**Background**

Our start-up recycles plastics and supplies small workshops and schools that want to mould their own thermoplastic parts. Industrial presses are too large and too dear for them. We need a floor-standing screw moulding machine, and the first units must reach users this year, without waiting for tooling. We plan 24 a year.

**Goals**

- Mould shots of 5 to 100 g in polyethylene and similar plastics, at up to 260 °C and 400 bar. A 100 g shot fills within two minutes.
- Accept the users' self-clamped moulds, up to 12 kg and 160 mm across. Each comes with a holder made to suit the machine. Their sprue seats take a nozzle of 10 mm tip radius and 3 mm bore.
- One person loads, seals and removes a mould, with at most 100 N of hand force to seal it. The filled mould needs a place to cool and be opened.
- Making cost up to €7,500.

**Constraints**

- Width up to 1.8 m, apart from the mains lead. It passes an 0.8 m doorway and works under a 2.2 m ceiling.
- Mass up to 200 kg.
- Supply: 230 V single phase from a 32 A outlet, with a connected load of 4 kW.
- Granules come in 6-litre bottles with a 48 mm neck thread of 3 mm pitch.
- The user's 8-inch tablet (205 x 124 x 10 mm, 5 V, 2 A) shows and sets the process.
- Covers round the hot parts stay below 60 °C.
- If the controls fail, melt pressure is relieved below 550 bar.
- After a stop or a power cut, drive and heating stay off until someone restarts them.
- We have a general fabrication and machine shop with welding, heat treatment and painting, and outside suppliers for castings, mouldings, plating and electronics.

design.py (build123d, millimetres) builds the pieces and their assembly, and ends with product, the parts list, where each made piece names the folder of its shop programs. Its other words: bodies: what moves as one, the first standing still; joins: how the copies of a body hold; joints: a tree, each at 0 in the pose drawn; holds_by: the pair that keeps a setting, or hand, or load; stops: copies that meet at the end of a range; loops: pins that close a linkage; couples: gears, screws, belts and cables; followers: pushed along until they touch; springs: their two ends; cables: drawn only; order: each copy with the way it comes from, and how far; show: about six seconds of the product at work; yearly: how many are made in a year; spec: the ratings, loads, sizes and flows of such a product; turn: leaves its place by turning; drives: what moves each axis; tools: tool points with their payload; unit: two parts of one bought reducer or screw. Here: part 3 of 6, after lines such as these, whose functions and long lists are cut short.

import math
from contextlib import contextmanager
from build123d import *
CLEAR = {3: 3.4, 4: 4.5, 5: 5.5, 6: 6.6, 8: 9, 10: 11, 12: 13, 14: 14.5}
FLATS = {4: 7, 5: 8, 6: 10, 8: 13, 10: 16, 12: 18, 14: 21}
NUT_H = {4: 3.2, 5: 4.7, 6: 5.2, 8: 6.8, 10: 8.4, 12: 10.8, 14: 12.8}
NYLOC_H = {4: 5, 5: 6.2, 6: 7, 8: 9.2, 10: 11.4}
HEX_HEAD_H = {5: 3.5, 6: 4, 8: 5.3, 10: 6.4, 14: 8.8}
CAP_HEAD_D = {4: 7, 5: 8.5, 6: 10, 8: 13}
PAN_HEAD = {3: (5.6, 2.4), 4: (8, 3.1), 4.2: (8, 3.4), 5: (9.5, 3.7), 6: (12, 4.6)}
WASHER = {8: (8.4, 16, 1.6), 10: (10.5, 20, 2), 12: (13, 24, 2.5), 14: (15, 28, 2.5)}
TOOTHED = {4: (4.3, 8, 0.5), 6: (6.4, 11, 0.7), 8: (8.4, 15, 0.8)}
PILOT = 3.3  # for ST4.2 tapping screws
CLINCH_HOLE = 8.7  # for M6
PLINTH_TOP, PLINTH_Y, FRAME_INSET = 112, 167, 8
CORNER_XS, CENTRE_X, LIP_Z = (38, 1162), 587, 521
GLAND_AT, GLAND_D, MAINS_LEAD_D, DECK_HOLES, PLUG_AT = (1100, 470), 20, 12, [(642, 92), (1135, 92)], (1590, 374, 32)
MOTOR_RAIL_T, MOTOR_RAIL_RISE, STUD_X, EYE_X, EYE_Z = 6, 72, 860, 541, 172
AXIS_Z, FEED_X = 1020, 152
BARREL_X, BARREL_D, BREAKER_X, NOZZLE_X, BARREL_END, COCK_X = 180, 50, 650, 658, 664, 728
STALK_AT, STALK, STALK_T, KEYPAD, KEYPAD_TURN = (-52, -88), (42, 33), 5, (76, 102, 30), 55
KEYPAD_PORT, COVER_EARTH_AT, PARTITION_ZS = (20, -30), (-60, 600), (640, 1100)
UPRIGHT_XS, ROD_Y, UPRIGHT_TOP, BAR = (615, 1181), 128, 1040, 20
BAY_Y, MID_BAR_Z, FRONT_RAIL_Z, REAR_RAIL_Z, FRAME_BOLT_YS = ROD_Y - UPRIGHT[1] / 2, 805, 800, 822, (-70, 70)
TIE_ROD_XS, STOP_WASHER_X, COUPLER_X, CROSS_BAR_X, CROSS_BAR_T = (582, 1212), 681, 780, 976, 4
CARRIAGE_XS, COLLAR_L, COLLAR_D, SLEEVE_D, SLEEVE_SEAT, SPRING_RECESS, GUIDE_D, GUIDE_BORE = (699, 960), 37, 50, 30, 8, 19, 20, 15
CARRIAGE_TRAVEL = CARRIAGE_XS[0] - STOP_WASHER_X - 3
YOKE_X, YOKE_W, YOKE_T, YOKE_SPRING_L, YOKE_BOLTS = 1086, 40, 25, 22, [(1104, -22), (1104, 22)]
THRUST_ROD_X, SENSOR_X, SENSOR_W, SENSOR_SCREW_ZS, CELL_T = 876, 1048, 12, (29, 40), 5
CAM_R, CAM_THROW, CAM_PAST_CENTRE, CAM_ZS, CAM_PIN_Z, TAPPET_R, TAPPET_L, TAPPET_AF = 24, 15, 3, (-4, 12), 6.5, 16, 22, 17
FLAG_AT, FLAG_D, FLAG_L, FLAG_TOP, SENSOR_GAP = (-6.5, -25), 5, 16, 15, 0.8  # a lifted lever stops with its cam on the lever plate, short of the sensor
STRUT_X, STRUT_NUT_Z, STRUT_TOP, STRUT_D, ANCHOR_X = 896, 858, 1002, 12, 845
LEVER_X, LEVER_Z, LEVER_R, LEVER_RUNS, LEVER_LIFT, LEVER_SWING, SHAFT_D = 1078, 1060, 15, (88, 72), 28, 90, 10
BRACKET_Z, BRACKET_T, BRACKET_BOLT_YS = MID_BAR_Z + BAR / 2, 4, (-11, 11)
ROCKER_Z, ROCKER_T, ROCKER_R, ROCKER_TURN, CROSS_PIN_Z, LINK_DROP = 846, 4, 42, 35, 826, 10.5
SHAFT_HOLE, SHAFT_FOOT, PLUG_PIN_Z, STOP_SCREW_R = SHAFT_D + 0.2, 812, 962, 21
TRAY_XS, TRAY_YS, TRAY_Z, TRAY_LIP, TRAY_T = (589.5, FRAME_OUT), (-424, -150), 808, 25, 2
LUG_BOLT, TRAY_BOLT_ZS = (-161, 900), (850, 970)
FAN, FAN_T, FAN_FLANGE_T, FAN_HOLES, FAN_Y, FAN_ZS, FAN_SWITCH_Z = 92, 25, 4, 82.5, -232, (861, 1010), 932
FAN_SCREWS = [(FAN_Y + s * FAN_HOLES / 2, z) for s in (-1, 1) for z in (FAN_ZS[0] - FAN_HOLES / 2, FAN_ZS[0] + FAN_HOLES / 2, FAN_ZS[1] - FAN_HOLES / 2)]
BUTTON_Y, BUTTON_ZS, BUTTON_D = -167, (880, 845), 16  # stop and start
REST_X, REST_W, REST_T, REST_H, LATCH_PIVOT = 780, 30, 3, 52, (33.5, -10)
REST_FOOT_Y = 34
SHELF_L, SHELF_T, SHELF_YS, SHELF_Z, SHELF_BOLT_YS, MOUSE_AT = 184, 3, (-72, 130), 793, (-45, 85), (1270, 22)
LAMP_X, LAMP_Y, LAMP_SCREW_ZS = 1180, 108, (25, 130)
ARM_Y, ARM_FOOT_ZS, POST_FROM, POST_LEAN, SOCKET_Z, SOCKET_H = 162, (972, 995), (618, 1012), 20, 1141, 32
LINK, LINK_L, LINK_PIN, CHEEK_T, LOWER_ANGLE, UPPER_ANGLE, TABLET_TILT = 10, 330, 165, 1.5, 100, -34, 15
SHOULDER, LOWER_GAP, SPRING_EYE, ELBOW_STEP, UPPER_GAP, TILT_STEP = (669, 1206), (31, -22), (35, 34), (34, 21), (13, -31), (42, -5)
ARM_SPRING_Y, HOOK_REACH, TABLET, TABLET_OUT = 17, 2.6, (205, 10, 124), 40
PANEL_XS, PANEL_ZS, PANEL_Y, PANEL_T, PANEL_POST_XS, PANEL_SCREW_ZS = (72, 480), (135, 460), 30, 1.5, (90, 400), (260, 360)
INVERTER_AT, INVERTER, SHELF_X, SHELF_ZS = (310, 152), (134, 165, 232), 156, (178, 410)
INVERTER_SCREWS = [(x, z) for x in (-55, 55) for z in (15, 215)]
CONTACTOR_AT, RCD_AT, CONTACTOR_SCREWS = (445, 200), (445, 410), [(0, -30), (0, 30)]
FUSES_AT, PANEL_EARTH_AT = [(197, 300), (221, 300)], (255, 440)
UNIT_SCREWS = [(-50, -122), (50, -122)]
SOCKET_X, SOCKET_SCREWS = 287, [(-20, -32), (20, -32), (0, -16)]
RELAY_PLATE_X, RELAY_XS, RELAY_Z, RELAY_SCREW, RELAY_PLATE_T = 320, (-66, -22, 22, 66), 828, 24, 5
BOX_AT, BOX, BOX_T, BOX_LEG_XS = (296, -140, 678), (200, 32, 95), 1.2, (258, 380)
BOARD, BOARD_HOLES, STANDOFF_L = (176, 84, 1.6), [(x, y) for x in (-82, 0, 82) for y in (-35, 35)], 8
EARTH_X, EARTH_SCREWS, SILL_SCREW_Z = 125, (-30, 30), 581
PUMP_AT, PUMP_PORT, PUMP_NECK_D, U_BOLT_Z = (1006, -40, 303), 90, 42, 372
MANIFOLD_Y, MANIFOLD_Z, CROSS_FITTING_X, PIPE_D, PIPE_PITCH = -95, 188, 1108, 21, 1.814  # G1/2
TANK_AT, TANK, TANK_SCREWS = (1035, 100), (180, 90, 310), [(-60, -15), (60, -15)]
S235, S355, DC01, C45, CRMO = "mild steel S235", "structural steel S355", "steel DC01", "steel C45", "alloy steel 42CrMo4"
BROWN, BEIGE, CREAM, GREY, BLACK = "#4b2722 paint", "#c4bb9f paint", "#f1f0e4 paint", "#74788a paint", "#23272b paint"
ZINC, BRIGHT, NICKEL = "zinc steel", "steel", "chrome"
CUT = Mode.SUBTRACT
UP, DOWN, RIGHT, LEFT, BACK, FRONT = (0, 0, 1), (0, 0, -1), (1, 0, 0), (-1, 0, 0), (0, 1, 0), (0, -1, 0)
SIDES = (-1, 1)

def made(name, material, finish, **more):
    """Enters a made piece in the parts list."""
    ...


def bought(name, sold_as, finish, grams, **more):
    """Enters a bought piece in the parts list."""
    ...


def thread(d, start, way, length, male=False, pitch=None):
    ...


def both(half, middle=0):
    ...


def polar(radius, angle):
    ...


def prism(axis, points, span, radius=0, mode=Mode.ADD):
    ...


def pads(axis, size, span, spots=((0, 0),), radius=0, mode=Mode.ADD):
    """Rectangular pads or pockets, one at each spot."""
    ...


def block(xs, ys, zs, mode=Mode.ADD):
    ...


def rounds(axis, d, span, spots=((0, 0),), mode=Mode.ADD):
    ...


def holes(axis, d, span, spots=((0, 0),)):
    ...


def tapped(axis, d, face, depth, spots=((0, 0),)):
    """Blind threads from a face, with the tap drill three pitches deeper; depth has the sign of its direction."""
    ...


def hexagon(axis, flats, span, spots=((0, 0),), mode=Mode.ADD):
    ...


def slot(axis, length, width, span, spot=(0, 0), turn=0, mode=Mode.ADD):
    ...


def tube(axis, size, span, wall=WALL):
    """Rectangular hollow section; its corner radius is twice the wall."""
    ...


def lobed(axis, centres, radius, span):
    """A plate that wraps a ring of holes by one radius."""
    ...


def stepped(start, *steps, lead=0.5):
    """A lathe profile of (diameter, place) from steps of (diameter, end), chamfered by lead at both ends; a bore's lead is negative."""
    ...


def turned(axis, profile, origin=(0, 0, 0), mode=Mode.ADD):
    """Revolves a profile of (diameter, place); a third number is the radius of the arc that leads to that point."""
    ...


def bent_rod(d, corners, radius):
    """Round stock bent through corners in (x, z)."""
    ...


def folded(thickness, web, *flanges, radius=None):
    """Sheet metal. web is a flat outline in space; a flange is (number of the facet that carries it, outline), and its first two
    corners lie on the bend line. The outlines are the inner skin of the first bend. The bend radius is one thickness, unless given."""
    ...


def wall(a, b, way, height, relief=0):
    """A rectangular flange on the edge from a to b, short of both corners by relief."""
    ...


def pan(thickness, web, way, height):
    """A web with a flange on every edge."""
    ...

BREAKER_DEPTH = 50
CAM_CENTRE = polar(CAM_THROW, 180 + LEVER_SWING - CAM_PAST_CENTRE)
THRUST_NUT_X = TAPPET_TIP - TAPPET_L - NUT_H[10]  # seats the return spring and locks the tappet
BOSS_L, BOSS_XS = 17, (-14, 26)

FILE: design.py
@bought("Lever sensor", "inductive proximity switch, block with a 6 mm face, 12 V NPN, range 1.5", "#3a2a28 paint", 25, threads=[thread(4, (SENSOR_W, 0, z), LEFT, 10) for z in SENSOR_SCREW_ZS])
def make_lever_sensor():  # sees only the cam's flag pin, from 85 degrees of the lever, with the mould seated and the cock open
    with BuildPart() as p:
        pads("z", (SENSOR_W, 20), (FLAG_TOP + 3, 47), [(SENSOR_W / 2, 0)], 2)
        rounds("z", 6, (FLAG_TOP + SENSOR_GAP, FLAG_TOP + 3), [(LEVER_X + FLAG_AT[1] - SENSOR_X, -FLAG_AT[0])])
        holes("x", 4, (2, SENSOR_W), [(0, z) for z in SENSOR_SCREW_ZS])
    return p.part


@bought("Load cell", "ring load cell 1 kN, 5 V bridge", "#3a2a28 paint", 11)
def make_load_cell():  # under the front yoke spring: it feels that a mould is seated
    with BuildPart() as p:
        rounds("z", YOKE_T, (0, CELL_T))
        holes("z", CLEAR[14], (0, CELL_T))
    return p.part


TAPPET_RIM = math.sqrt(TAPPET_R**2 - 8**2) - TAPPET_R
TAPPET = [(20, -TAPPET_L), (20, TAPPET_RIM - 2), (16, TAPPET_RIM), (0, 0, TAPPET_R)]


@made("Tappet", CRMO, BRIGHT)
def make_tappet():
    with BuildPart() as p:
        turned("x", TAPPET)
        hexagon("x", TAPPET_AF, (-TAPPET_L, 0), mode=Mode.INTERSECT)
        tapped("x", 10, -TAPPET_L, 12.5)
    return p.part


@made("Lever cam", CRMO, "blackened steel")
def make_lever_cam(grinding_stock=0):  # an eccentric that ends just past centre, cut back to pass the yoke
    heel, far = YOKE_X - LEVER_X - 0.6, -CAM_R - CAM_THROW - 1
    with BuildPart() as p:
        rounds("z", 2 * heel, CAM_ZS)
        prism("z", [(0, 0), (0, heel), (far, heel), (far, far), (heel, far), (heel, 0)], CAM_ZS)
        rounds("z", 2 * (CAM_R + grinding_stock), CAM_ZS, [CAM_CENTRE], Mode.INTERSECT)
        holes("z", SHAFT_D + 0.1, CAM_ZS)
        holes("y", 4, (far, heel), [(0, CAM_PIN_Z)])
        holes("z", FLAG_D, CAM_ZS, [FLAG_AT])
    return p.part


@bought("Flag pin", "grooved pin ISO 8740, steel, 5 x 16", BRIGHT, 2.5)
def make_flag_pin():  # drawn over its ridges as fitted
    with BuildPart() as p:
        turned("z", stepped(-FLAG_L, (FLAG_D + 0.08, 0), lead=0.3))
    return p.part


# ---------------------------------------------------------------- cock linkage
LEVER_TIP = Vector(LEVER_RUNS[0], LEVER_Z - SHAFT_FOOT) + Vector(polar(LEVER_RUNS[1], LEVER_LIFT))
LEVER_PATH = [(0, 0), (0, LEVER_Z - SHAFT_FOOT), (LEVER_RUNS[0], LEVER_Z - SHAFT_FOOT), (LEVER_TIP.X, LEVER_TIP.Y)]


@made("Hand lever", CRMO, BROWN)
def make_hand_lever():
    with BuildPart() as p:
        bent_rod(SHAFT_D, LEVER_PATH, LEVER_R)
        holes("y", 4, both(SHAFT_D), [(0, AXIS_Z + CAM_PIN_Z - SHAFT_FOOT)])
        holes("x", 4, both(SHAFT_D), [(0, CROSS_PIN_Z - SHAFT_FOOT)])
    return p.part


@bought("Lever knob", "push-on tapered knob for a 10 shaft", "#2a1715 plastic", 10)
def make_lever_knob():
    with BuildPart() as p:
        turned("z", [(13, -16), (20, 6), (0, 16, 10)])
        holes("z", SHAFT_D - 0.04, (-16, 0))
    return p.part


COCK_SHAFT_L = PLUG_PIN_Z + 11 - SHAFT_FOOT


@made("Cock shaft", CRMO, BROWN)
def make_cock_shaft():
    with BuildPart() as p:
        rounds("z", SHAFT_D, (0, COCK_SHAFT_L))
        holes("x", 4, both(SHAFT_D), [(0, CROSS_PIN_Z - SHAFT_FOOT)])
        holes("y", 4, both(SHAFT_D), [(0, PLUG_PIN_Z - SHAFT_FOOT)])
    return p.part


def shaft_bracket(bar):
    """A flat bearing for an upright shaft, bolted on the middle bar at that distance."""
    s = math.copysign(1, bar)
    half = [(bar + s * BAR / 2, 21), (-s * 8, 21), (-s * 18, 8)]
    prism("z", half + [(x, -y) for x, y in half[::-1]], (0, BRACKET_T), 2)
    holes("z", SHAFT_HOLE, (0, BRACKET_T))
    holes("z", CLEAR[6], (0, BRACKET_T), [(bar, y) for y in BRACKET_BOLT_YS])


@made("Cock bracket", S235, BEIGE)
def make_cock_bracket():
    with BuildPart() as p:
        shaft_bracket(UPRIGHT_XS[0] - COCK_X)
    return p.part


@made("Lever bracket", S235, BEIGE)
def make_lever_bracket():
    with BuildPart() as p:
        shaft_bracket(UPRIGHT_XS[1] - LEVER_X)
        holes("z", 6.2, (0, BRACKET_T), [(STOP_SCREW_R, 0)])
    return p.part


HUB_FOOT = BRACKET_Z + BRACKET_T + 0.3  # end play
ROCKER_HUB = stepped(0, (16, ROCKER_Z - HUB_FOOT)), stepped(0, (SHAFT_D + 0.1, ROCKER_Z - HUB_FOOT), lead=0)


@made("Rocker hub", S235, BROWN)
def make_rocker_hub():
    with BuildPart() as p:
        turned("z", ROCKER_HUB[0])
        turned("z", ROCKER_HUB[1], mode=CUT)
        holes("x", 4, both(10), [(0, CROSS_PIN_Z - HUB_FOOT)])
    return p.part


@made("Lever stop", S235, BROWN)
def make_lever_stop():  # its two horns meet the head of the stop screw
    face, back, tip = -CAP_HEAD_D[6] / 2, -17, STOP_SCREW_R + 6
    with BuildPart() as p:
        prism("z", [(tip, face), (tip, back), (-6, back), (back, -6), (back, tip), (face, tip), (face, face)], (0, ROCKER_T), 2)
        rounds("z", 25, (0, ROCKER_T))
        holes("z", 16.1, (0, ROCKER_T))
    return p.part


@made("Rocker", S235, BROWN)
def make_rocker():
    with BuildPart() as p:
        slot("z", 2 * ROCKER_R + 22, 22, (0, ROCKER_T), turn=90)
        holes("z", CLEAR[10], (0, ROCKER_T))
        holes("z", 8, (0, ROCKER_T), [(0, s * ROCKER_R) for s in SIDES])
    return p.part


SWIVEL = stepped(-17, (12, 0), (7.9, ROCKER_T + 0.2), lead=0.3)


@made("Link swivel", "free-cutting steel 11SMnPb30", ZINC)
def make_link_swivel():
    with BuildPart() as p:
        turned("z", SWIVEL)
        tapped("z", 5, SWIVEL[-1][1], -7.2)
        holes("x", 6, both(10), [(0, -LINK_DROP)])
    return p.part


# ---------------------------------------------------------------- tray, rest and shelf
@made("Tray", S355, BEIGE)
def make_tray():
    (left, right), (front, rear), gap = [x - TRAY_XS[0] for x in TRAY_XS], [y - TRAY_YS[1] for y in TRAY_YS], TRAY_T + 0.5
    floor = [(left, front, 0), (right, front, 0), (right, rear, 0), (left, rear, 0)]
    gusset = [(front + gap, 0), (rear - gap, 0), (rear - gap, 108), (rear - 6, 113), (rear - 34, 113), (front + gap, TRAY_LIP)]
    fan_wall = [(front + gap, 0), (rear - gap, 0), (rear - gap, 28), (rear + 36, 28), (rear + 36, 176), (rear - 142, 176), (rear - 150, 168), (rear - 150, 92), (front + gap, TRAY_LIP)]
    spots = lambda places: [(y - TRAY_YS[1], z - TRAY_Z) for y, z in places]
    with BuildPart() as p:
        folded(TRAY_T, floor, (0, wall(*floor[:2], UP, TRAY_LIP, gap)), (0, wall(*floor[2:], UP, TRAY_LIP, gap)), (0, [(left, *c) for c in gusset]), (0, [(right, *c) for c in fan_wall]))
        holes("x", CLEAR[6], both(3, left), spots([LUG_BOLT]))
        holes("x", CLEAR[6], both(3, right), spots([(-ROD_Y, z) for z in TRAY_BOLT_ZS]))
        holes("x", CLEAR[4], both(3, right), spots(FAN_SCREWS))
        holes("x", 82, both(3, right), spots([(FAN_Y, FAN_ZS[0])]))
        holes("x", 6.2, both(3, right), spots([(FAN_Y, FAN_SWITCH_Z)]))
        holes("x", BUTTON_D + 0.2, both(3, right), spots([(BUTTON_Y, z) for z in BUTTON_ZS]))
    return p.part


REST_BOLT, REST_CLAMP = (REST_W / 2, 29), (REST_W / 2, 12)


@made("Mould rest", S235, BROWN)
def make_mould_rest():  # stands on the tray's lip and, with the foot of its side flange, on the tray's floor; the clamp bolt presses between the two
    top = [(0, 0, 0), (REST_W, 0, 0), (REST_W, 48, 0), (0, 48, 0)]
    face = wall(top[0], (REST_W - REST_T, 0, 0), DOWN, REST_H)
    front, rear, _, toe = wall((REST_W, 18, 0), top[2], DOWN, 19)
    foot = [(REST_W, rear.Y, -TRAY_LIP), (REST_W, REST_FOOT_Y, -TRAY_LIP), (REST_W, REST_FOOT_Y, toe.Z)]
    with BuildPart() as p:
        folded(REST_T, top, (0, face), (1, wall(face[3], face[2], BACK, 28)), (0, [front, rear, *foot, toe]))
        holes("z", CLEAR[8], both(5), [REST_BOLT])
        holes("z", CLINCH_HOLE, both(5, -REST_H), [REST_CLAMP])
        holes("x", 6, both(5, REST_W), [LATCH_PIVOT])
    return p.part


@made("Tray latch", S235, BROWN)
def make_tray_latch():  # the top tab is the catch and stands over the pivot, so that a lift doesn't turn it; the finger is for the thumb
    web = [(-12, -4), (-7, -9), (7, -9), (12, -4), (15, 23), (52, 17), (60, 22), (60, 31), (54, 35), (17, 38), (17, 46), (-12, 46)]
    with BuildPart() as p:
        folded(REST_T, [(0, y, z) for y, z in web], (0, wall((0, *web[-1]), (0, *web[-2]), LEFT, 15)))
        holes("x", 6.3, both(5))
    return p.part


@made("Mouse shelf", S355, BROWN)
def make_mouse_shelf():
    floor = [(0, SHELF_YS[0], 0), (SHELF_L, SHELF_YS[0], 0), (SHELF_L, SHELF_YS[1], 0), (0, SHELF_YS[1], 0)]
    with BuildPart() as p:
        folded(SHELF_T, floor, *[(0, wall(floor[k - 1], floor[k], UP, 11 if k else 22, SHELF_T + 0.5)) for k in range(4)])
        holes("x", CLEAR[6], both(3), [(y, MID_BAR_Z - SHELF_Z) for y in SHELF_BOLT_YS])
    return p.part


@bought("Mouse", "wireless mouse", "#14171c plastic", 70)
def make_mouse():
    with BuildPart() as p:
        for z, width, length in ((0, 56, 94), (8, 62, 102), (20, 56, 90), (30, 38, 60), (34, 14, 24)):
            with BuildSketch(Plane.XY.offset(z)):
                RectangleRounded(width, length, width * 0.45)
        loft()
        rounds("x", 18, both(3), [(24, 24)])
    return p.part


AXIAL_FAN = "axial fan 92 x 25 with brushless motor, 12 V 2 W"

@bought("Fan frame", AXIAL_FAN, "#252b33 plastic", 60, material="PBT-GF30")
def make_fan_frame():
    with BuildPart() as p:
        for span in ((0, FAN_FLANGE_T), (FAN_T - FAN_FLANGE_T, FAN_T)):
            pads("x", (FAN, FAN), span, radius=5)
        rounds("x", FAN - 0.4, (0, FAN_T))
        holes("x", FAN - 4, (0, FAN_T))
        pads("x", (FAN - 2, 4), (0, 3))
        pads("x", (4, FAN - 2), (0, 3))
        turned("x", stepped(0, (34, 3), (8, 18), lead=0))
        holes("x", 4.3, (0, FAN_T), [(a * FAN_HOLES / 2, b * FAN_HOLES / 2) for a in SIDES for b in SIDES])
    return p.part


@bought("Fan rotor", AXIAL_FAN, "#252b33 plastic", 30)
def make_fan_rotor():
    with BuildPart() as p:
        turned("x", stepped(3.2, (34, FAN_T - 1), lead=1))
        with Locations(*[Rot(360 / 7 * k, 0, 0) * Pos(14, 0, 28) * Rot(0, 0, 38) for k in range(7)]):
            Box(1.4, 22, 27)
        holes("x", 8.1, (3, 18.1))
    return p.part


@bought("Fan switch", "miniature toggle switch M6, 250 V 3 A", "#2a8fe6 plastic", 6, threads=[thread(6, (0, 0, 0), LEFT, 8, True)])
def make_fan_switch():
    with BuildPart() as p:
        block((0, 13), both(6.5), both(7))
        pads("x", (2, 0.8), (13, 18), [(0, -4), (0, 4)])
        turned("x", stepped(-17, (3, -8), (6, 0), lead=0))
    return p.part


LAMP = "gooseneck lamp E27 with LED bulb, 230 V 7 W"
SHADE_AT, SHADE_WAY = (-77, 0, 184), (1, 0, 1.05)


@bought("Lamp base", LAMP, "#2b323c plastic", 260, threads=[thread(4, (0, 0, z), RIGHT, 10) for z in LAMP_SCREW_ZS])
def make_lamp_base():
    with BuildPart() as p:
        slot("x", 146, 78, (0, 10), (0, 75), 90)
        for x, length, width, z in ((10, 136, 68, 75), (24, 90, 34, 88)):
            with BuildSketch(Plane.YZ.offset(x)):
                with Locations((0, z)):
                    SlotOverall(length, width, rotation=90)
        loft()
        pads("x", (12, 20), (24, 28), [(0, 72)], 2)
        holes("x", 4, (0, 10), [(0, z) for z in LAMP_SCREW_ZS])
    return p.part


@bought("Lamp neck", LAMP, "#1d2127 plastic", 120)
def make_lamp_neck():
    centre, radius, start, end = Vector(-10, 0, 166), 59, -48, 52
    with BuildPart() as p:
        for k in range(41):
            angle = start + (end - start) * k / 40
            (x, z), (tx, tz) = polar(radius, angle), polar(1, angle + 90)
            with BuildSketch(Plane(centre + Vector(x, 0, z), x_dir=BACK, z_dir=(tx, 0, tz))):
                Circle(10.5 if k % 2 else 8.5)
        loft(ruled=True)
        turned((tx, 0, tz), [(20, -1), (20, 14), (32, 18), (32, 32)], centre + Vector(x, 0, z))
        rounds("x", 24, (24, 36), [(0, 121)])
        block((0, 24), both(20), (100, 140), CUT)
        turned(SHADE_WAY, [(50, 60), (50, 140)], SHADE_AT, CUT)
    return p.part


@bought("Lamp shade", LAMP, "#54302a paint", 150)
def make_lamp_shade():
    with BuildPart() as p:
        turned(SHADE_WAY, [(124, 0), (50, 70, 85), (50, 120), (0, 145, 25)], SHADE_AT)
        turned(SHADE_WAY, [(121, 0), (48, 68, 84)], SHADE_AT, CUT)
    return p.part


@bought("Lamp bulb", LAMP, "white plastic", 35)
def make_lamp_bulb():
    with BuildPart() as p:
        turned(SHADE_WAY, [(0, -16), (60, 14, 30), (44, 35, 30), (28, 56), (28, 68)], SHADE_AT)
    return p.part


# ---------------------------------------------------------------- tablet arm
def plus(*steps):
    return tuple(map(sum, zip(*steps)))


ELBOW = plus(SHOULDER, polar(LINK_L, LOWER_ANGLE))
UPPER = plus(ELBOW, ELBOW_STEP)
WRIST = plus(UPPER, polar(LINK_L, UPPER_ANGLE))
TILT = plus(WRIST, TILT_STEP)
LOWER_SPRING = plus(SHOULDER, SPRING_EYE), plus(SHOULDER, LOWER_GAP, polar(LINK_PIN, LOWER_ANGLE))
UPPER_SPRING = UPPER, plus(UPPER, UPPER_GAP, polar(LINK_PIN, UPPER_ANGLE))
POST_L = (SOCKET_Z - POST_FROM[1]) / math.cos(math.radians(POST_LEAN))
PIVOT_HOLE, SILVER = 4.3, "#a9adb3 paint"


@made("Arm foot", S235, SILVER)
def make_arm_foot():
    with BuildPart() as p:
        prism("y", [(-10, -10), (10, -10), (28, 70), (-10, 70)], (0, 4), 2)
        holes("y", CLEAR[6], (0, 4), [(0, z - ARM_FOOT_ZS[0]) for z in ARM_FOOT_ZS])
    return p.part


@made("Arm post", S235, SILVER)
def make_arm_post():
    rise = BAR * math.tan(math.radians(POST_LEAN))
    with BuildPart() as p:
        tube("z", (BAR, BAR), (0, POST_L + BAR))
        prism("y", [(-BAR, 0), (BAR, 0), (BAR, POST_L + rise), (-BAR, POST_L - rise)], both(BAR), mode=Mode.INTERSECT)
    return p.part


ARM_SOCKET = stepped(0, (22, SOCKET_H)), [(12, 0), (12, SOCKET_H - 0.6), (13.2, SOCKET_H)]
SWIVEL_GROOVE_Z, FRICTION_ZS = -12, (-31, -21)
ARM_PIN = stepped(FRICTION_ZS[0], (8, FRICTION_ZS[1]), (11.9, SWIVEL_GROOVE_Z - 3), (10, SWIVEL_GROOVE_Z + 3), (11.9, 0), (16, 3), (LINK, 23))


@made("Arm socket", S235, SILVER)
def make_arm_socket():
    with BuildPart() as p:
        turned("z", ARM_SOCKET[0])
        turned("z", ARM_SOCKET[1], mode=CUT)
        holes("x", 5, (-12, 0), [(0, SOCKET_H + SWIVEL_GROOVE_Z)])
    return p.part


@made("Arm pin", S235, BLACK)
def make_arm_pin():
    with BuildPart() as p:
        turned("z", ARM_PIN)
    return p.part


@bought("Friction sleeve", "rubber sleeve NBR 80 Shore A, 8 x 12.5 x 10", "black rubber", 1, material="rubber NBR")
def make_friction_sleeve():  # squeezed by a ninth in the socket, it drags with about 1 N m
    with BuildPart() as p:
        turned("z", stepped(FRICTION_ZS[0], (12.5, FRICTION_ZS[1])))
        holes("z", 8, FRICTION_ZS)
    return p.part


@made("Shoulder cheek", DC01, BLACK)
def make_shoulder_cheek():
    with BuildPart() as p:
        lobed("y", [(-3, LOWER_GAP[1]), LOWER_GAP, SPRING_EYE, (-3, 0)], 7, both(CHEEK_T / 2))
        holes("y", PIVOT_HOLE, both(2), [(0, 0), LOWER_GAP])
        holes("y", 4, both(2), [SPRING_EYE])
    return p.part


ELBOW_PIVOTS = [(0, 0), LOWER_GAP, plus(ELBOW_STEP, UPPER_GAP), ELBOW_STEP]


@made("Elbow cheek", DC01, BLACK)
def make_elbow_cheek():
    with BuildPart() as p:
        lobed("y", ELBOW_PIVOTS + [(10, 16)], 8, both(CHEEK_T / 2))
        holes("y", PIVOT_HOLE, both(2), ELBOW_PIVOTS)
    return p.part


@made("Wrist cheek", DC01, BLACK)
def make_wrist_cheek():
    with BuildPart() as p:
        lobed("y", [(0, 0), UPPER_GAP, plus(TILT_STEP, (-11, -7)), plus(TILT_STEP, (-11, 7))], 7, both(CHEEK_T / 2))
        holes("y", PIVOT_HOLE, both(2), [(0, 0), UPPER_GAP])
    return p.part


@made("Wrist block", S235, BLACK)
def make_wrist_block():
    with BuildPart() as p:
        block((-18, 0), both(LINK / 2), both(8))
        holes("x", 5, (-18, 0))
    return p.part


@made("Arm link", S235, BLACK)
def make_arm_link():
    with BuildPart() as p:
        tube("x", (LINK, LINK), (-6, LINK_L + 6), 1)
        holes("y", PIVOT_HOLE, both(LINK), [(0, 0), (LINK_L, 0)])
    return p.part


@made("Sprung link", S235, BLACK)
def make_sprung_link():
    with BuildPart() as p:
        add(make_arm_link())
        holes("y", PIVOT_HOLE, both(LINK), [(LINK_PIN, 0)])
    return p.part


@bought("Tablet cradle", "spring clip cradle for an 8 inch tablet", "#39414a plastic", 90)
def make_tablet_cradle():
    back, front, half = -TABLET_OUT, -TABLET_OUT - TABLET[1], TABLET[2] / 2
    with BuildPart() as p:
        slot("x", TABLET_OUT + 10, 20, both(7), (5 - TABLET_OUT / 2, 0))
        pads("y", (130, TABLET[2]), (back, back + 5), radius=12)
        pads("y", (36, 60), (back, back + 6), [(0, half - 6)], 6)
        for x, s in ((-44, 1), (40, 1), (-66, -1), (56, -1)):
            pads("y", (26, 13), (front - 3, back + 5), [(x, s * (half + 1))], 3)
        block(both(TABLET[0]), (front, back), both(half), CUT)
        holes("x", 5.2, both(7))
        rounds("x", 3, (-10.5, -7), [(-8.5, 0)])  # tilt stop
    return p.part


@bought("Tablet", "tablet computer 8 inch, USB 5 V 2 A", "#15171a plastic", 340)
def make_tablet():
    with BuildPart() as p:
        pads("y", TABLET[::2], (-TABLET[1], 0), radius=12)
        fillet(p.faces().sort_by(Axis.Y)[0].edges(), 1.5)
        pads("y", (172, 106), (-TABLET[1], 0.4 - TABLET[1]), mode=CUT)
    return p.part


# ---------------------------------------------------------------- springs: wire, outside, active coils, free and fitted length, ends
SPRINGS = {
    "Carriage spring": (2.5, 28, 4, 56, CARRIAGE_TRAVEL + SPRING_RECESS, "closed"),
    "Yoke spring": (3.5, 22, 2.5, 25.5, YOKE_SPRING_L, "closed and ground"),
    "Thrust spring": (1.2, 16, 5, 35, THRUST_NUT_X - CROSS_BAR_X - CROSS_BAR_T - BOSS_L, "closed"),
    "Strut spring": (2.5, 21, 6, 60, STRUT_NUT_Z - WASHER[12][2] - FRONT_RAIL_Z - BAR / 2, "closed"),
    "Latch spring": (1.6, 10, 14, 54, 36, "closed"),
    "Lower arm spring": (1, 8, 88, 102, math.dist(*LOWER_SPRING) + 2 * HOOK_REACH, "hooks"),
    "Upper arm spring": (1.2, 9, 97, 132, math.dist(*UPPER_SPRING) + 2 * HOOK_REACH, "hooks"),
}


def coil(name):
    wire, outside, _, _, fitted, ends = SPRINGS[name]
    rounds("z", outside, (0, fitted))
    holes("z", outside - 2 * wire, (0, fitted))
    if ends == "hooks":
        holes("y", 4, both(outside), [(0, HOOK_REACH), (0, fitted - HOOK_REACH)])


@made("Carriage spring", "spring steel", BRIGHT)
def make_carriage_spring():
    with BuildPart() as p:
        coil("Carriage spring")
    return p.part


@made("Yoke spring", "spring steel", "blackened steel")
def make_yoke_spring():  # its ends are ground, which leaves it travel for the hot barrel's growth
    with BuildPart() as p:
        coil("Yoke spring")
    return p.part


@made("Thrust spring", "spring steel", BRIGHT)
def make_thrust_spring():
    with BuildPart() as p:
        coil("Thrust spring")
    return p.part


@made("Strut spring", "spring steel", "blackened steel")
def make_strut_spring():
    with BuildPart() as p:
        coil("Strut spring")
    return p.part


@made("Latch spring", "spring steel", BRIGHT)
def make_latch_spring():
    with BuildPart() as p:
        coil("Latch spring")
    return p.part


@made("Lower arm spring", "spring steel", "blackened steel")
def make_lower_arm_spring():
    with BuildPart() as p:
        coil("Lower arm spring")
    return p.part


@made("Upper arm spring", "spring steel", "blackened steel")
def make_upper_arm_spring():
    with BuildPart() as p:
        coil("Upper arm spring")
    return p.part


# ---------------------------------------------------------------- electrics
SHELF_W, SHELF_DEPTH = 168, 165


@made("Gear panel", DC01, "#7b82a0 paint")
def make_gear_panel():
    screws = [plus(INVERTER_AT, s) for s in INVERTER_SCREWS] + [plus(unit, s) for unit in (CONTACTOR_AT, RCD_AT, *FUSES_AT) for s in CONTACTOR_SCREWS]
    screws += [(x, z) for x in PANEL_POST_XS for z in PANEL_SCREW_ZS] + [PANEL_EARTH_AT]
    with BuildPart() as p:
        block((0, PANEL_XS[1] - PANEL_XS[0]), (0, PANEL_T), (0, PANEL_ZS[1] - PANEL_ZS[0]))
        holes("y", CLEAR[4], (0, PANEL_T), [(x - PANEL_XS[0], z - PANEL_ZS[0]) for x, z in screws])
    return p.part


@made("Unit shelf", DC01, BROWN)
def make_unit_shelf():
    web = [(s * SHELF_W / 2, y, -PANEL_T) for s, y in ((-1, -SHELF_DEPTH), (1, -SHELF_DEPTH), (1, -PANEL_T), (-1, -PANEL_T))]
    with BuildPart() as p:
        folded(PANEL_T, web, (0, wall(*web[:2], DOWN, 14)), (0, wall(*web[2:], DOWN, 35)))
        holes("z", CLEAR[4], both(3), UNIT_SCREWS)
    return p.part


@bought("Inverter", "frequency inverter 1 x 230 V to 3 x 230 V, 2.2 kW 10 A", "#4d5270 plastic", 2600, threads=[thread(4, (x, 0, z), FRONT, 10) for x, z in INVERTER_SCREWS])
def make_inverter():
    width, depth, height = INVERTER
    with BuildPart() as p:
        block(both(width / 2), (-depth, 0), (0, height))
        chamfer(p.faces().sort_by(Axis.Y)[0].edges().filter_by(Axis.X), 14)
        fillet(p.edges().filter_by(Axis.X, reverse=True).filter_by(lambda e: e.center().Y < -1), 4)
        pads("y", (68, 92), (-depth, 16 - depth), [(0, 166)], 3, CUT)  # the keypad's empty bay
        pads("y", (16, 14), (-depth, 26 - depth), [(8, 178)], mode=CUT)
        rounds("y", 22, (-depth, 6 - depth), [(-38, 170)], CUT)
        for s in SIDES:
            pads("x", (24, 3), (s * width / 2, s * (width / 2 - 2)), [(y, z) for y in (-122, -92) for z in range(40, 200, 10)], mode=CUT)
            block((s * width / 2, s * (width / 2 - 1)), both(0.6, -74), (0, height), CUT)  # the cover's seam
        block(both(width / 2), both(0.6, -74), (height - 1, height), CUT)
        rounds("y", 14, (-depth, 16 - depth), [(0, 14)], CUT)  # the well of the cover's screw
        pads("z", (4, 50), (height - 2, height), [(x, -45) for x in range(-45, 46, 10)], mode=CUT)
        holes("y", 4, (-10, 0), INVERTER_SCREWS)
    return p.part


UNIT_THREADS = [thread(4, (x, y, 0), UP, 10) for x, y in UNIT_SCREWS]
PANEL_THREADS = [thread(4, (x, 0, z), FRONT, 10) for x, z in CONTACTOR_SCREWS]


@bought("Power supply", "ATX power supply 230 V to 12 V 10 A", "#8ea6b8 paint", 1100, threads=UNIT_THREADS)
def make_power_supply():
    with BuildPart() as p:
        pads("y", (150, 86), (-SHELF_DEPTH, 140 - SHELF_DEPTH), [(-9, 43)], 2)
        pads("y", (3, 26), (-SHELF_DEPTH, 2 - SHELF_DEPTH), [(x, 62) for x in range(-30, 50, 8)], mode=CUT)
        holes("z", 4, (0, 10), UNIT_SCREWS)
    return p.part


@bought("Mains filter", "mains filter 250 V 32 A", "white plastic", 600, threads=UNIT_THREADS)
def make_mains_filter():
    with BuildPart() as p:
        pads("x", (58, 58), both(82), [(-122, 29)], 3)
        holes("z", 4, (0, 10), UNIT_SCREWS)
    return p.part


@bought("Contactor", "contactor 32 A with two auxiliary contacts, coil 230 V", "#9aa3ad plastic", 350, threads=PANEL_THREADS)
def make_contactor():
    with BuildPart() as p:
        block(both(22), (-55, 0), both(39))
        block(both(22), (-80, -55), both(20))
        holes("y", 7, (-55, -48), [(x, z) for x in (-13, 0, 13) for z in (-30, 30)])
        holes("y", 4, (-10, 0), CONTACTOR_SCREWS)
    return p.part


@bought("Fault breaker", "residual-current breaker 230 V 40 A 30 mA", "white plastic", 200, threads=PANEL_THREADS)
def make_fault_breaker():
    with BuildPart() as p:
        block(both(18), (-BREAKER_DEPTH, 0), both(40))
        block(both(18), (-66, -BREAKER_DEPTH), both(22.5))
        block(both(8), (-74, -66), (-8, 0))
        holes("y", 4, (-10, 0), CONTACTOR_SCREWS)
    return p.part


@bought("Branch fuse", "fuse holder 10 x 38 with fuse 250 V 6 A", "white plastic", 70, threads=PANEL_THREADS)
def make_branch_fuse():
    with BuildPart() as p:
        block(both(9), (-BREAKER_DEPTH, 0), both(40))
        block(both(9), (-62, -BREAKER_DEPTH), both(22.5))
        holes("y", 4, (-10, 0), CONTACTOR_SCREWS)
    return p.part


MAINS_BREAKER, ENABLE_SWITCH = "circuit breaker and mains switch, 2 poles, 230 V C32", "circuit breaker and enable switch, 1 pole, 230 V C6"


def breaker(poles):
    block(both(9 * poles), (0, BREAKER_DEPTH), both(40))
    block(both(9 * poles), (-16, 0), both(22.5))


def toggle(poles):
    prism("x", [(-16, -3), (-16, -14), (-25, -21), (-28, -16)], both(9 * poles - 2))


@bought("Mains breaker", MAINS_BREAKER, "white plastic", 200)
def make_mains_breaker():
    with BuildPart() as p:
        breaker(2)
    return p.part


@bought("Mains toggle", MAINS_BREAKER, "#f0c814 plastic", 4)
def make_mains_toggle():
    with BuildPart() as p:
        toggle(2)
    return p.part


@bought("Enable switch", ENABLE_SWITCH, "white plastic", 100)
def make_enable_switch():
    with BuildPart() as p:
        breaker(1)
    return p.part


@bought("Enable toggle", ENABLE_SWITCH, "#f0c814 plastic", 2)
def make_enable_toggle():
    with BuildPart() as p:
        toggle(1)
    return p.part


BUTTON_BODY, BUTTON_THREADS = stepped(-20, (14, -9), (BUTTON_D, 0), (20, 4), lead=0), [thread(BUTTON_D, (0, 0, 0), DOWN, 9, True, 1)]


@bought("Stop button", "latching emergency stop switch M16, short sealed body with lead, 250 V 3 A", "#c0281e plastic", 25, threads=BUTTON_THREADS)
def make_stop_button():
    with BuildPart() as p:
        turned("z", [*BUTTON_BODY, (14, 4), (14, 11), (30, 11), (30, 18), (0, 22, 32)])
    return p.part


@bought("Start button", "push button switch M16, short sealed body with lead, 250 V 3 A", "#2c9a4b plastic", 15, threads=BUTTON_THREADS)
def make_start_button():
    with BuildPart() as p:
        turned("z", [*BUTTON_BODY, (14, 4), (14, 5)])
    return p.part


@bought("Button nut", "panel nut M16 x 1", "black plastic", 2, threads=[thread(BUTTON_D, (0, 0, 0), UP, 4, pitch=1)])
def make_button_nut():
    with BuildPart() as p:
        hexagon("z", 20, (0, 4))
        holes("z", BUTTON_D, (0, 4))
    return p.part


@bought("Pilot lamp", "neon pilot lamp M8, 230 V 0.3 W", NICKEL, 6, threads=[thread(8, (0, 0, 0), DOWN, 14, True)])
def make_pilot_lamp():
    with BuildPart() as p:
        turned("z", [(6, -22), (6, -14), (8, -14), (8, 0), (11, 0), (10, 2), (0, 5, 6)])
    return p.part


@bought("Cable gland", "cable gland M20 x 1.5 for cables of 8 to 13", "white plastic", 14, threads=[thread(GLAND_D, (0, 0, 0), DOWN, 9, True, 1.5)])
def make_cable_gland():
    with BuildPart() as p:
        turned("z", [(GLAND_D, -9), (GLAND_D, 0), (19, 0), (19, 7), (26, 7), (26, 22), (19, 28)])
        hexagon("z", 24, (0, 4))
        holes("z", MAINS_LEAD_D + 0.5, (-9, 28))
    return p.part


@bought("Gland nut", "lock nut M20 x 1.5", "white plastic", 3, threads=[thread(GLAND_D, (0, 0, 0), UP, 6, pitch=1.5)])
def make_gland_nut():
    with BuildPart() as p:
        hexagon("z", 26, (0, 6))
        holes("z", GLAND_D, (0, 6))
    return p.part


@bought("Mains plug", "earthed mains plug IEC 60309, 2P+E, 230 V 32 A", "white plastic", 200)
def make_mains_plug():
    with BuildPart() as p:
        turned("x", [(22, 0), (36, 25), (2 * PLUG_AT[2], 55), (2 * PLUG_AT[2], 100), (57, 100), (57, 145)])
        holes("x", 50, (105, 145))
        rounds("x", 6, (105, 143), [polar(12.5, a) for a in (30, 150, 270)])
    return p.part


LAMP_PLUG_AT, LAMP_PLUG_WAY, LAMP_PLUG_L = (376, -136, 492), (0.8, 0, -0.6), 52


@bought("Lamp plug", "in-line plug and socket 250 V 6 A", "white plastic", 30)
def make_lamp_plug():
    with BuildPart() as p:
        turned("z", [(12, 0), (28, 10), (30, 26), (28, 27), (30, 28), (28, 42), (14, LAMP_PLUG_L)])
    return p.part


@bought("Cable tie", "cable tie with self-adhesive base", "black plastic", 0.5)
def make_cable_tie():
    with BuildPart() as p:
        rounds("z", 10.6, both(2.4))
        block((4.5, 6), both(5), both(5))
        holes("z", 8, both(3))
    return p.part


REMOTE_KEYPAD = "inverter's remote keypad with display, 5 V"


@bought("Keypad", REMOTE_KEYPAD, "#5b6b86 plastic", 90, threads=[thread(4, (0, 0, s * 35), FRONT, 10) for s in SIDES])
def make_keypad():
    with BuildPart() as p:
        pads("y", (KEYPAD[0] - 4, KEYPAD[1] - 4), (-KEYPAD[2], 0), radius=4)
        pads("y", (48, 18), (-KEYPAD[2], 1 - KEYPAD[2]), [(0, 22)], 2, CUT)
        rounds("y", 15, (-KEYPAD[2] - 10, -KEYPAD[2]), [(18, -3)])
        rounds("y", 3, (-KEYPAD[2] - 0.5, -KEYPAD[2]), [(x, 36) for x in (-10, 0, 10)])  # status lamps
        holes("y", 4, (-10, 0), [(0, s * 35) for s in SIDES])
        holes("y", 15, (-3, 0), [KEYPAD_PORT])
    return p.part


@bought("Keypad keys", REMOTE_KEYPAD, "white plastic", 5)
def make_keypad_keys():
    keys = [(x, z) for x in (-18, 0, 18) for z in (-29, -17, -5)][:-1]
    with BuildPart() as p:
        pads("y", (18, 12), (-KEYPAD[2] - 0.3, -KEYPAD[2]), keys)
        pads("y", (15, 9), (-KEYPAD[2] - 2, -KEYPAD[2]), keys, 1.5)
    return p.part


@bought("Service socket", "surface socket 250 V 16 A", "white plastic", 90, threads=[thread(4, (x, 0, z), BACK, 9) for x, z in SOCKET_SCREWS])
def make_service_socket():
    with BuildPart() as p:
        block(both(32), (-2, 36), (-104, -42.5))
        fillet(p.edges().filter_by(Axis.Y).group_by(Axis.Z)[0], 22)
        block(both(28), (0, 10), (-43, -8))
        holes("y", 5, (-2, 4), [(s * 15, -72) for s in SIDES])
        holes("y", 4, (0, 9), SOCKET_SCREWS)
    return p.part


@bought("Earth bar", "brass earth terminal bar, 8 ways", "brass", 60, threads=[thread(4, (x, 0, 0), BACK, 8) for x in EARTH_SCREWS])
def make_earth_bar():
    ways = range(-28, 29, 8)
    with BuildPart() as p:
        block(both(36), (0, 8), (-5, 16))
        rounds("z", 6, (16, 20), [(x, 4) for x in ways])
        holes("y", 4.4, (0, 8), [(x, 12) for x in ways])
        holes("y", 4, (0, 8), [(x, 0) for x in EARTH_SCREWS])
    return p.part


@made("Relay plate", S235, BROWN)
def make_relay_plate():
    with BuildPart() as p:
        pads("y", (176, 114), (0, RELAY_PLATE_T), [(0, 14)], 2)
        holes("y", 4, (0, RELAY_PLATE_T), [(x, s * RELAY_SCREW) for x in RELAY_XS for s in SIDES])
    return p.part


@bought("Heater relay", "solid-state relay 250 V 10 A, input 3 to 32 V", "black plastic", 100)
def make_heater_relay():
    with BuildPart() as p:
        block(both(21.5), (0, 24), both(30))
        pads("y", (11, 22), (3, 24), [(0, s * 29) for s in SIDES], mode=CUT)
        rounds("y", 8, (24, 27), [(a * 14, b * 21) for a in SIDES for b in SIDES])
        holes("y", CLEAR[4], (0, 3), [(0, s * RELAY_SCREW) for s in SIDES])
    return p.part


@made("Controller box", DC01, "#b4b0a2 paint")
def make_controller_box():
    w, depth, h = BOX
    with BuildPart() as p:
        pan(BOX_T, [(-w / 2, 0, -h / 2), (w / 2, 0, -h / 2), (w / 2, 0, h / 2), (-w / 2, 0, h / 2)], BACK, depth)
        holes("y", 4.2, both(3), BOARD_HOLES)
    return p.part


@made("Box leg", DC01, "#b4b0a2 paint")
def make_box_leg():
    edge, drop = ((-11, 2, -2), (11, 2, -2)), BOX_AT[2] - BOX[2] / 2 - BOX_T - SILL_SCREW_Z
    with BuildPart() as p:
        folded(2, wall(*edge, DOWN, drop + 8), (0, wall(*edge, BACK, 34)))
        holes("y", PILOT, both(3), [(0, -drop)])
    return p.part


@made("Control board", "FR4", "green plastic")
def make_control_board():
    with BuildPart() as p:
        pads("z", BOARD[:2], (0, BOARD[2]))
        holes("z", 3.2, (0, BOARD[2]), BOARD_HOLES)
    return p.part


# ---------------------------------------------------------------- cooling water
CIRCULATOR = "circulation pump 15-40, 180 between ports G1, 230 V 45 W"
G1, SCREW_IN, PORT = (33, 2.309), 12, 25


def pipe_thread(start, way, male=False):
    return thread(PIPE_D, start, way, SCREW_IN, male, PIPE_PITCH)


def ports(*ways):
    return [pipe_thread(Vector(way) * PORT, Vector(way) * -1) for way in ways]


def fitting(*ways):
    """A cast body with a G1/2 socket each way."""
    Box(25, 25, 25)
    for way in ways:
        turned(way, stepped(0, (24, PORT - 9), (28, PORT), lead=0))
    for way in ways:
        turned(way, stepped(0, (14, PORT - SCREW_IN), (PIPE_D, PORT), lead=0), mode=CUT)
    Box(15, 15, 15, mode=CUT)


@bought("Pump", CIRCULATOR, "#a02c44 paint", 2100, threads=[thread(G1[0], (0, 0, s * PUMP_PORT), (0, 0, -s), SCREW_IN, True, G1[1]) for s in SIDES])
def make_pump():
    with BuildPart() as p:
        turned("y", [(74, -100), (84, -94), (88, -48), (96, -26), (96, 10), (60, 28)])
        pads("y", (92, 92), (-48, -24), radius=14)
        rounds("y", 10, (-54, -48), [(a * 36, b * 36) for a in SIDES for b in SIDES])
        turned("z", stepped(-PUMP_PORT, (G1[0], SCREW_IN - PUMP_PORT), (PUMP_NECK_D, PUMP_PORT - SCREW_IN), (G1[0], PUMP_PORT)))
        holes("z", 20, both(PUMP_PORT))
    return p.part


@bought("Pump face", CIRCULATOR, "#1c2026 plastic", 20)
def make_pump_face():
    with BuildPart() as p:
        turned("y", stepped(-105, (19, -101), (68, -100), lead=0))
        pads("y", (20, 2), (-105, -103), mode=CUT)
    return p.part


@bought("Pump terminal box", CIRCULATOR, "#1c2026 plastic", 120)
def make_pump_terminal_box():
    with BuildPart() as p:
        pads("y", (36, 78), (-92, -38), [(-64, -6)], 5)
    return p.part


@bought("Pump union", "pump union G1 with hose elbow 10", "#24201f paint", 150, threads=[thread(G1[0], (0, 0, 0), DOWN, SCREW_IN, pitch=G1[1])])
def make_pump_union():
    with BuildPart() as p:
        turned("z", stepped(-SCREW_IN, (41, 14), (30, 48), lead=2))
        rounds("y", 11, (0, 42), [(0, 34)])
        turned("z", stepped(-SCREW_IN, (G1[0], 0), (20, 42), lead=0), mode=CUT)
        holes("y", 7, (0, 42), [(0, 34)])
    return p.part


ELBOW_DROP, ELBOW_REACH = PUMP_AT[2] - PUMP_PORT - MANIFOLD_Z, MANIFOLD_Y + PORT - SCREW_IN - PUMP_AT[1]


@bought("Pump elbow", "pump union G1 with elbow G1/2", NICKEL, 190, threads=[thread(G1[0], (0, 0, 0), UP, SCREW_IN, pitch=G1[1]), pipe_thread((0, ELBOW_REACH, -ELBOW_DROP), BACK, True)])
def make_pump_elbow():
    with BuildPart() as p:
        hexagon("z", 38, (-8, SCREW_IN))
        turned("z", stepped(-ELBOW_DROP - 14, (27, 0), lead=3))
        rounds("y", PIPE_D, (ELBOW_REACH, 0), [(0, -ELBOW_DROP)])
        turned("z", stepped(-ELBOW_DROP - 8, (18, 0), (G1[0], SCREW_IN), lead=0), mode=CUT)
        holes("y", 14, (ELBOW_REACH, 0), [(0, -ELBOW_DROP)])
    return p.part


@bought("Drain tee", "tee G1/2, brass", NICKEL, 90, threads=ports(LEFT, RIGHT, BACK))
def make_drain_tee():
    with BuildPart() as p:
        fitting(LEFT, RIGHT, BACK)
    return p.part


@bought("Corner tee", "side-outlet tee G1/2 with dirt leg, brass", NICKEL, 140, threads=ports(LEFT, UP, BACK))
def make_corner_tee():
    with BuildPart() as p:
        fitting(LEFT, UP, BACK)
        turned("z", stepped(-48, (16, -38), (28, -20), (24, -10)))
    return p.part


@bought("Drain tap", "drain tap G1/2, brass", NICKEL, 130, threads=[pipe_thread((0, 0, 0), LEFT, True)])
def make_drain_tap():
    with BuildPart() as p:
        rounds("x", PIPE_D, (-27, 0))
        turned("y", stepped(-46, (20, -18), (26, 14), lead=3), (-27, 0, 0))
        turned((0, -1, -3), [(15, 0), (13, 36)], (-27, -38, 0))
        rounds("z", 8, (0, 22), [(-27, -32)])
        slot("z", 36, 8, (20, 27), (-27, -32), -35)
        holes("x", 14, (-27, 0))
    return p.part


VALVE_L = CROSS_FITTING_X - PUMP_AT[0] - 2 * (PORT - SCREW_IN)
TANK_FACE, TANK_Z = TANK_AT[1] - TANK[1] / 2, PLINTH_TOP + 3
TANK_VALVE, TANK_VALVE_L = "ball valve G1/2 with lever and long nipple, brass", TANK_FACE + SCREW_IN - (MANIFOLD_Y + PORT - SCREW_IN)


@bought("Pump valve", "ball valve G1/2 with butterfly handle, brass", NICKEL, 170, threads=[pipe_thread((0, 0, 0), RIGHT, True), pipe_thread((VALVE_L, 0, 0), LEFT, True)])
def make_pump_valve():
    with BuildPart() as p:
        turned("x", stepped(0, (PIPE_D, 26), (31, 52), (PIPE_D, VALVE_L)))
        hexagon("x", 25, (17, 61))
        rounds("y", 14, (-30, 0), [(39, 0)])
        prism("y", [(11, -12), (39, -5), (67, -12), (67, 12), (39, 5), (11, 12)], (-36, -28), 4)
        holes("x", 14, (0, VALVE_L))
    return p.part


@bought("Tank valve", TANK_VALVE, NICKEL, 260, threads=[pipe_thread((0, 0, 0), BACK, True), pipe_thread((0, TANK_VALVE_L, 0), FRONT, True)])
def make_tank_valve():
    with BuildPart() as p:
        turned("y", stepped(0, (PIPE_D, 22), (31, 48), (PIPE_D, TANK_VALVE_L)))
        hexagon("y", 25, (14, 57))
        rounds("x", 12, (-28, 0), [(35, 0)])
        holes("y", 14, (0, TANK_VALVE_L))
    return p.part


@bought("Tank valve grip", TANK_VALVE, "#d23a2e plastic", 25)
def make_tank_valve_grip():
    with BuildPart() as p:
        slot("x", 110, 18, (-34, -28), (35, 46), 90)
        rounds("x", 17, (-28, -20), [(35, 0)])
        holes("x", 12, (-28, -20), [(35, 0)])
    return p.part


@bought("Vent pipe", "brass stand pipe G1/2 x 230 with air vent", "brass", 220, threads=[pipe_thread((0, 0, 0), UP, True)])
def make_vent_pipe():
    with BuildPart() as p:
        turned("z", stepped(0, (PIPE_D, 24), (18, 212), (22, 230), (9, 244)))
        hexagon("z", 24, (14, 24))
        holes("z", 14, (0, 222))
    return p.part


TANK_PORT = (CROSS_FITTING_X - TANK_AT[0], -TANK[1] / 2, MANIFOLD_Z - TANK_Z)


@bought("Tank", "water tank HDPE 4 l with vented cap and brass inserts, outlet G1/2", "#56616c plastic", 700, threads=[pipe_thread(TANK_PORT, BACK), *(thread(6, (x, y, 0), UP, 10) for x, y in TANK_SCREWS)])
def make_tank():
    with BuildPart() as p:
        pads("z", TANK[:2], (0, TANK[2]), radius=5)
        rounds("z", 50, (TANK[2], TANK[2] + 20), [(30, -10)])
        rounds("x", 40, (-30, 84), [(-62, 205)])  # return header
        rounds("x", 11, (-55, -30), [(-62, 205)])
        pads("z", (TANK[0] - 8, TANK[1] - 24), (14, TANK[2] - 4), radius=3, mode=CUT)
        turned("y", stepped(0, (PIPE_D, SCREW_IN), (14, 20), lead=0), TANK_PORT, CUT)
        holes("x", 7, (-55, 30), [(-62, 205)])
        holes("y", 10, (-68, 0), [(28, 205)])
        holes("z", 6, (0, 10), TANK_SCREWS)
    return p.part


@bought("Radiator", "finned water cooler 220 x 150, hose ends 10", BLACK, 650)
def make_radiator():  # stands in the motor's cooling air
    span = STUD_X - CENTRE_X
    with BuildPart() as p:
        block((-12, span + 12), both(13), (0, 2))
        block((26, span - 26), both(13), (2, 152))
        for s in SIDES:
            pads("y", (span - 100, 5), (s * 13, s * 7), [(span / 2, z) for z in range(12, 146, 10)], mode=CUT)
        rounds("z", 11, (152, 176), [(38, 0), (span - 38, 0)])
        holes("z", 7, (10, 176), [(38, 0), (span - 38, 0)])
        holes("x", 6, (38, span - 38), [(0, z) for z in (17, 77, 137)])
        holes("z", CLEAR[6], (0, 2), [(0, 0), (span, 0)])
    return p.part


@bought("Hose clip", "worm-drive hose clip 10 to 16", ZINC, 8)
def make_hose_clip():  # drawn as one with the end of the hose that it squeezes
    with BuildPart() as p:
        turned("z", stepped(-13, (14, -11), (15.5, -2), (14, 0), lead=0))
        rounds("x", 6, both(8), [(10, -6.5)])
        holes("z", 11, (-13, 0))
    return p.part


U_BOLT_R = PUMP_NECK_D / 2 + 3


@bought("U bolt", "U-bolt M6 for a 42 pipe", ZINC, 35, threads=[thread(6, (-38, s * U_BOLT_R, 0), RIGHT, 22, True) for s in SIDES])
def make_u_bolt():
    with BuildPart() as p:
        with BuildSketch(Plane.YZ):
            with Locations((-U_BOLT_R, 0)):
                Circle(3)
        revolve(axis=Axis.Z, revolution_arc=180)
        rounds("x", 6, (-38, 0), [(s * U_BOLT_R, 0) for s in SIDES])
    return p.part


# ---------------------------------------------------------------- standard parts
def hex_body(flats, height):
    hexagon("z", flats, (0, height))
    turned("z", [(flats - 0.05, 0), (flats * 1.2, flats * 0.08), (flats * 1.2, height - flats * 0.08), (flats - 0.05, height)], mode=Mode.INTERSECT)


def shank(d, length):
    return [(d * 0.85, -length), (d, 0.5 - length), (d, 0)]


def make_bolt(d, length):
    with BuildPart() as p:
        hex_body(FLATS[d], HEX_HEAD_H[d])
        turned("z", shank(d, length))
    return p.part


def make_cap_screw(d, length):
    with BuildPart() as p:
        turned("z", shank(d, length) + [(CAP_HEAD_D[d], 0), (CAP_HEAD_D[d], 0.9 * d), (0.9 * CAP_HEAD_D[d], d)])
        hexagon("z", 0.75 * d, (0.45 * d, d), mode=CUT)
    return p.part


def pan_head(d, stem):
    across, height = PAN_HEAD[d]
    turned("z", stem + [(across, 0), (across, 0.45 * height), (0.6 * across, height)])
    for size in ((d, 0.2 * d), (0.2 * d, d)):
        pads("z", size, (0.4 * height, height), mode=CUT)


def make_pan_screw(d, length):
    with BuildPart() as p:
        pan_head(d, shank(d, length))
    return p.part


def make_tapping_screw(d, length):
    with BuildPart() as p:
        pan_head(d, [(0.2 * d, -length), (d, 0.8 * d - length), (d, 0)])
    return p.part


def make_nut(d):
    with BuildPart() as p:
        hex_body(FLATS[d], NUT_H[d])
        holes("z", d, (0, NUT_H[d]))
    return p.part


def make_nyloc_nut(d):
    with BuildPart() as p:
        hex_body(FLATS[d], NUT_H[d])
        rounds("z", 0.92 * FLATS[d], (NUT_H[d], NYLOC_H[d]))
        holes("z", d, (0, NYLOC_H[d]))
    return p.part


def make_dome_nut(d):
    across = 0.95 * FLATS[d]
    with BuildPart() as p:
        hex_body(FLATS[d], 0.8 * d)
        turned("z", [(across, 0.8 * d), (across, 2 * d - across / 2), (0, 2 * d, across / 2)])
        holes("z", d, (0, 1.2 * d))
    return p.part


def make_wing_nut(d):
    with BuildPart() as p:
        turned("z", [(2 * d, 0), (1.6 * d, 1.3 * d)])
        for s in SIDES:
            prism("y", [(s * 0.7 * d, 0.4 * d), (s * 1.9 * d, 1.2 * d), (s * 2.5 * d, 2.3 * d), (s * 1.7 * d, 2.6 * d), (s * 0.7 * d, 1.3 * d)], both(1))
        holes("z", d, (0, 3 * d))
    return p.part


def make_washer(d):
    bore, outside, thickness = WASHER[d]
    with BuildPart() as p:
        rounds("z", outside, (0, thickness))
        holes("z", bore, (0, thickness))
    return p.part


def make_toothed_washer(d):  # pressed flat and without its teeth
    bore, outside, thickness = TOOTHED[d]
    with BuildPart() as p:
        rounds("z", outside, (0, thickness))
        holes("z", bore, (0, thickness))
    return p.part


def make_threaded_rod(d, length):
    with BuildPart() as p:
        turned("z", stepped(-length, (d, 0)))
    return p.part


def make_spring_pin(d, length):  # squeezed as fitted and without its slit
    with BuildPart() as p:
        turned("z", stepped(0, (d + 0.06, length), lead=0.3))
        holes("z", 0.6 * d, (0, length))
    return p.part


def make_clinch_nut(d):
    with BuildPart() as p:
        turned("z", stepped(-0.9, (CLINCH_HOLE, 0), (11, 4), lead=0))
        holes("z", d, (-0.9, 4))
    return p.part


@bought("Locking bolt", "hexagon bolt M8 x 20 with locking patch DIN 267-28", ZINC, 13, threads=[thread(8, (0, 0, 0), DOWN, 20, True)])
def make_locking_bolt():
    return make_bolt(8, 20)

@bought("Pivot screw", "socket cap screw M5 x 20 with locking patch DIN 267-28", ZINC, 4, threads=[thread(5, (0, 0, 0), DOWN, 20, True)])
def make_pivot_screw():
    return make_cap_screw(5, 20)


def make_stud(d, length):  # self-clinching; its flush head is left out
    with BuildPart() as p:
        rounds("z", d, (0, length))
    return p.part


def make_standoff(d, length):
    with BuildPart() as p:
        rounds("z", 1.4 * d, (0, length))
        holes("z", d, (0, length))
    return p.part


def make_key(width, height, length):
    with BuildPart() as p:
        slot("z", length, width, (0, height))
    return p.part


# ---------------------------------------------------------------- fitting: places, bodies, joins and order
STANDARDS = {
    "Bolt": "ISO4017 M", "Cap screw": "ISO4762 M", "Pan screw": "ISO7045 M", "Tapping screw": "TAPPING ", "Nut": "ISO4032 M", "Nyloc nut": "ISO10511 M", "Wing nut": "DIN315 M",
    "Washer": "ISO7089 M", "Threaded rod": "ROD M", "Spring pin": "spring pin ISO 8752, steel, ", "Clinch nut": "CLINCH M", "Stud": "STUD M", "Standoff": "STANDOFF M", "Key": "parallel key DIN 6885 A, steel, ",
    "Dome nut": "DIN1587 M", "Toothed washer": "serrated lock washer DIN 6798 A, steel, M",
}
PLACES, BODIES, JOINS, BENCHES = {}, {"frame": []}, [], [[]]
HALF_TURN = Rot(0, 0, 180)
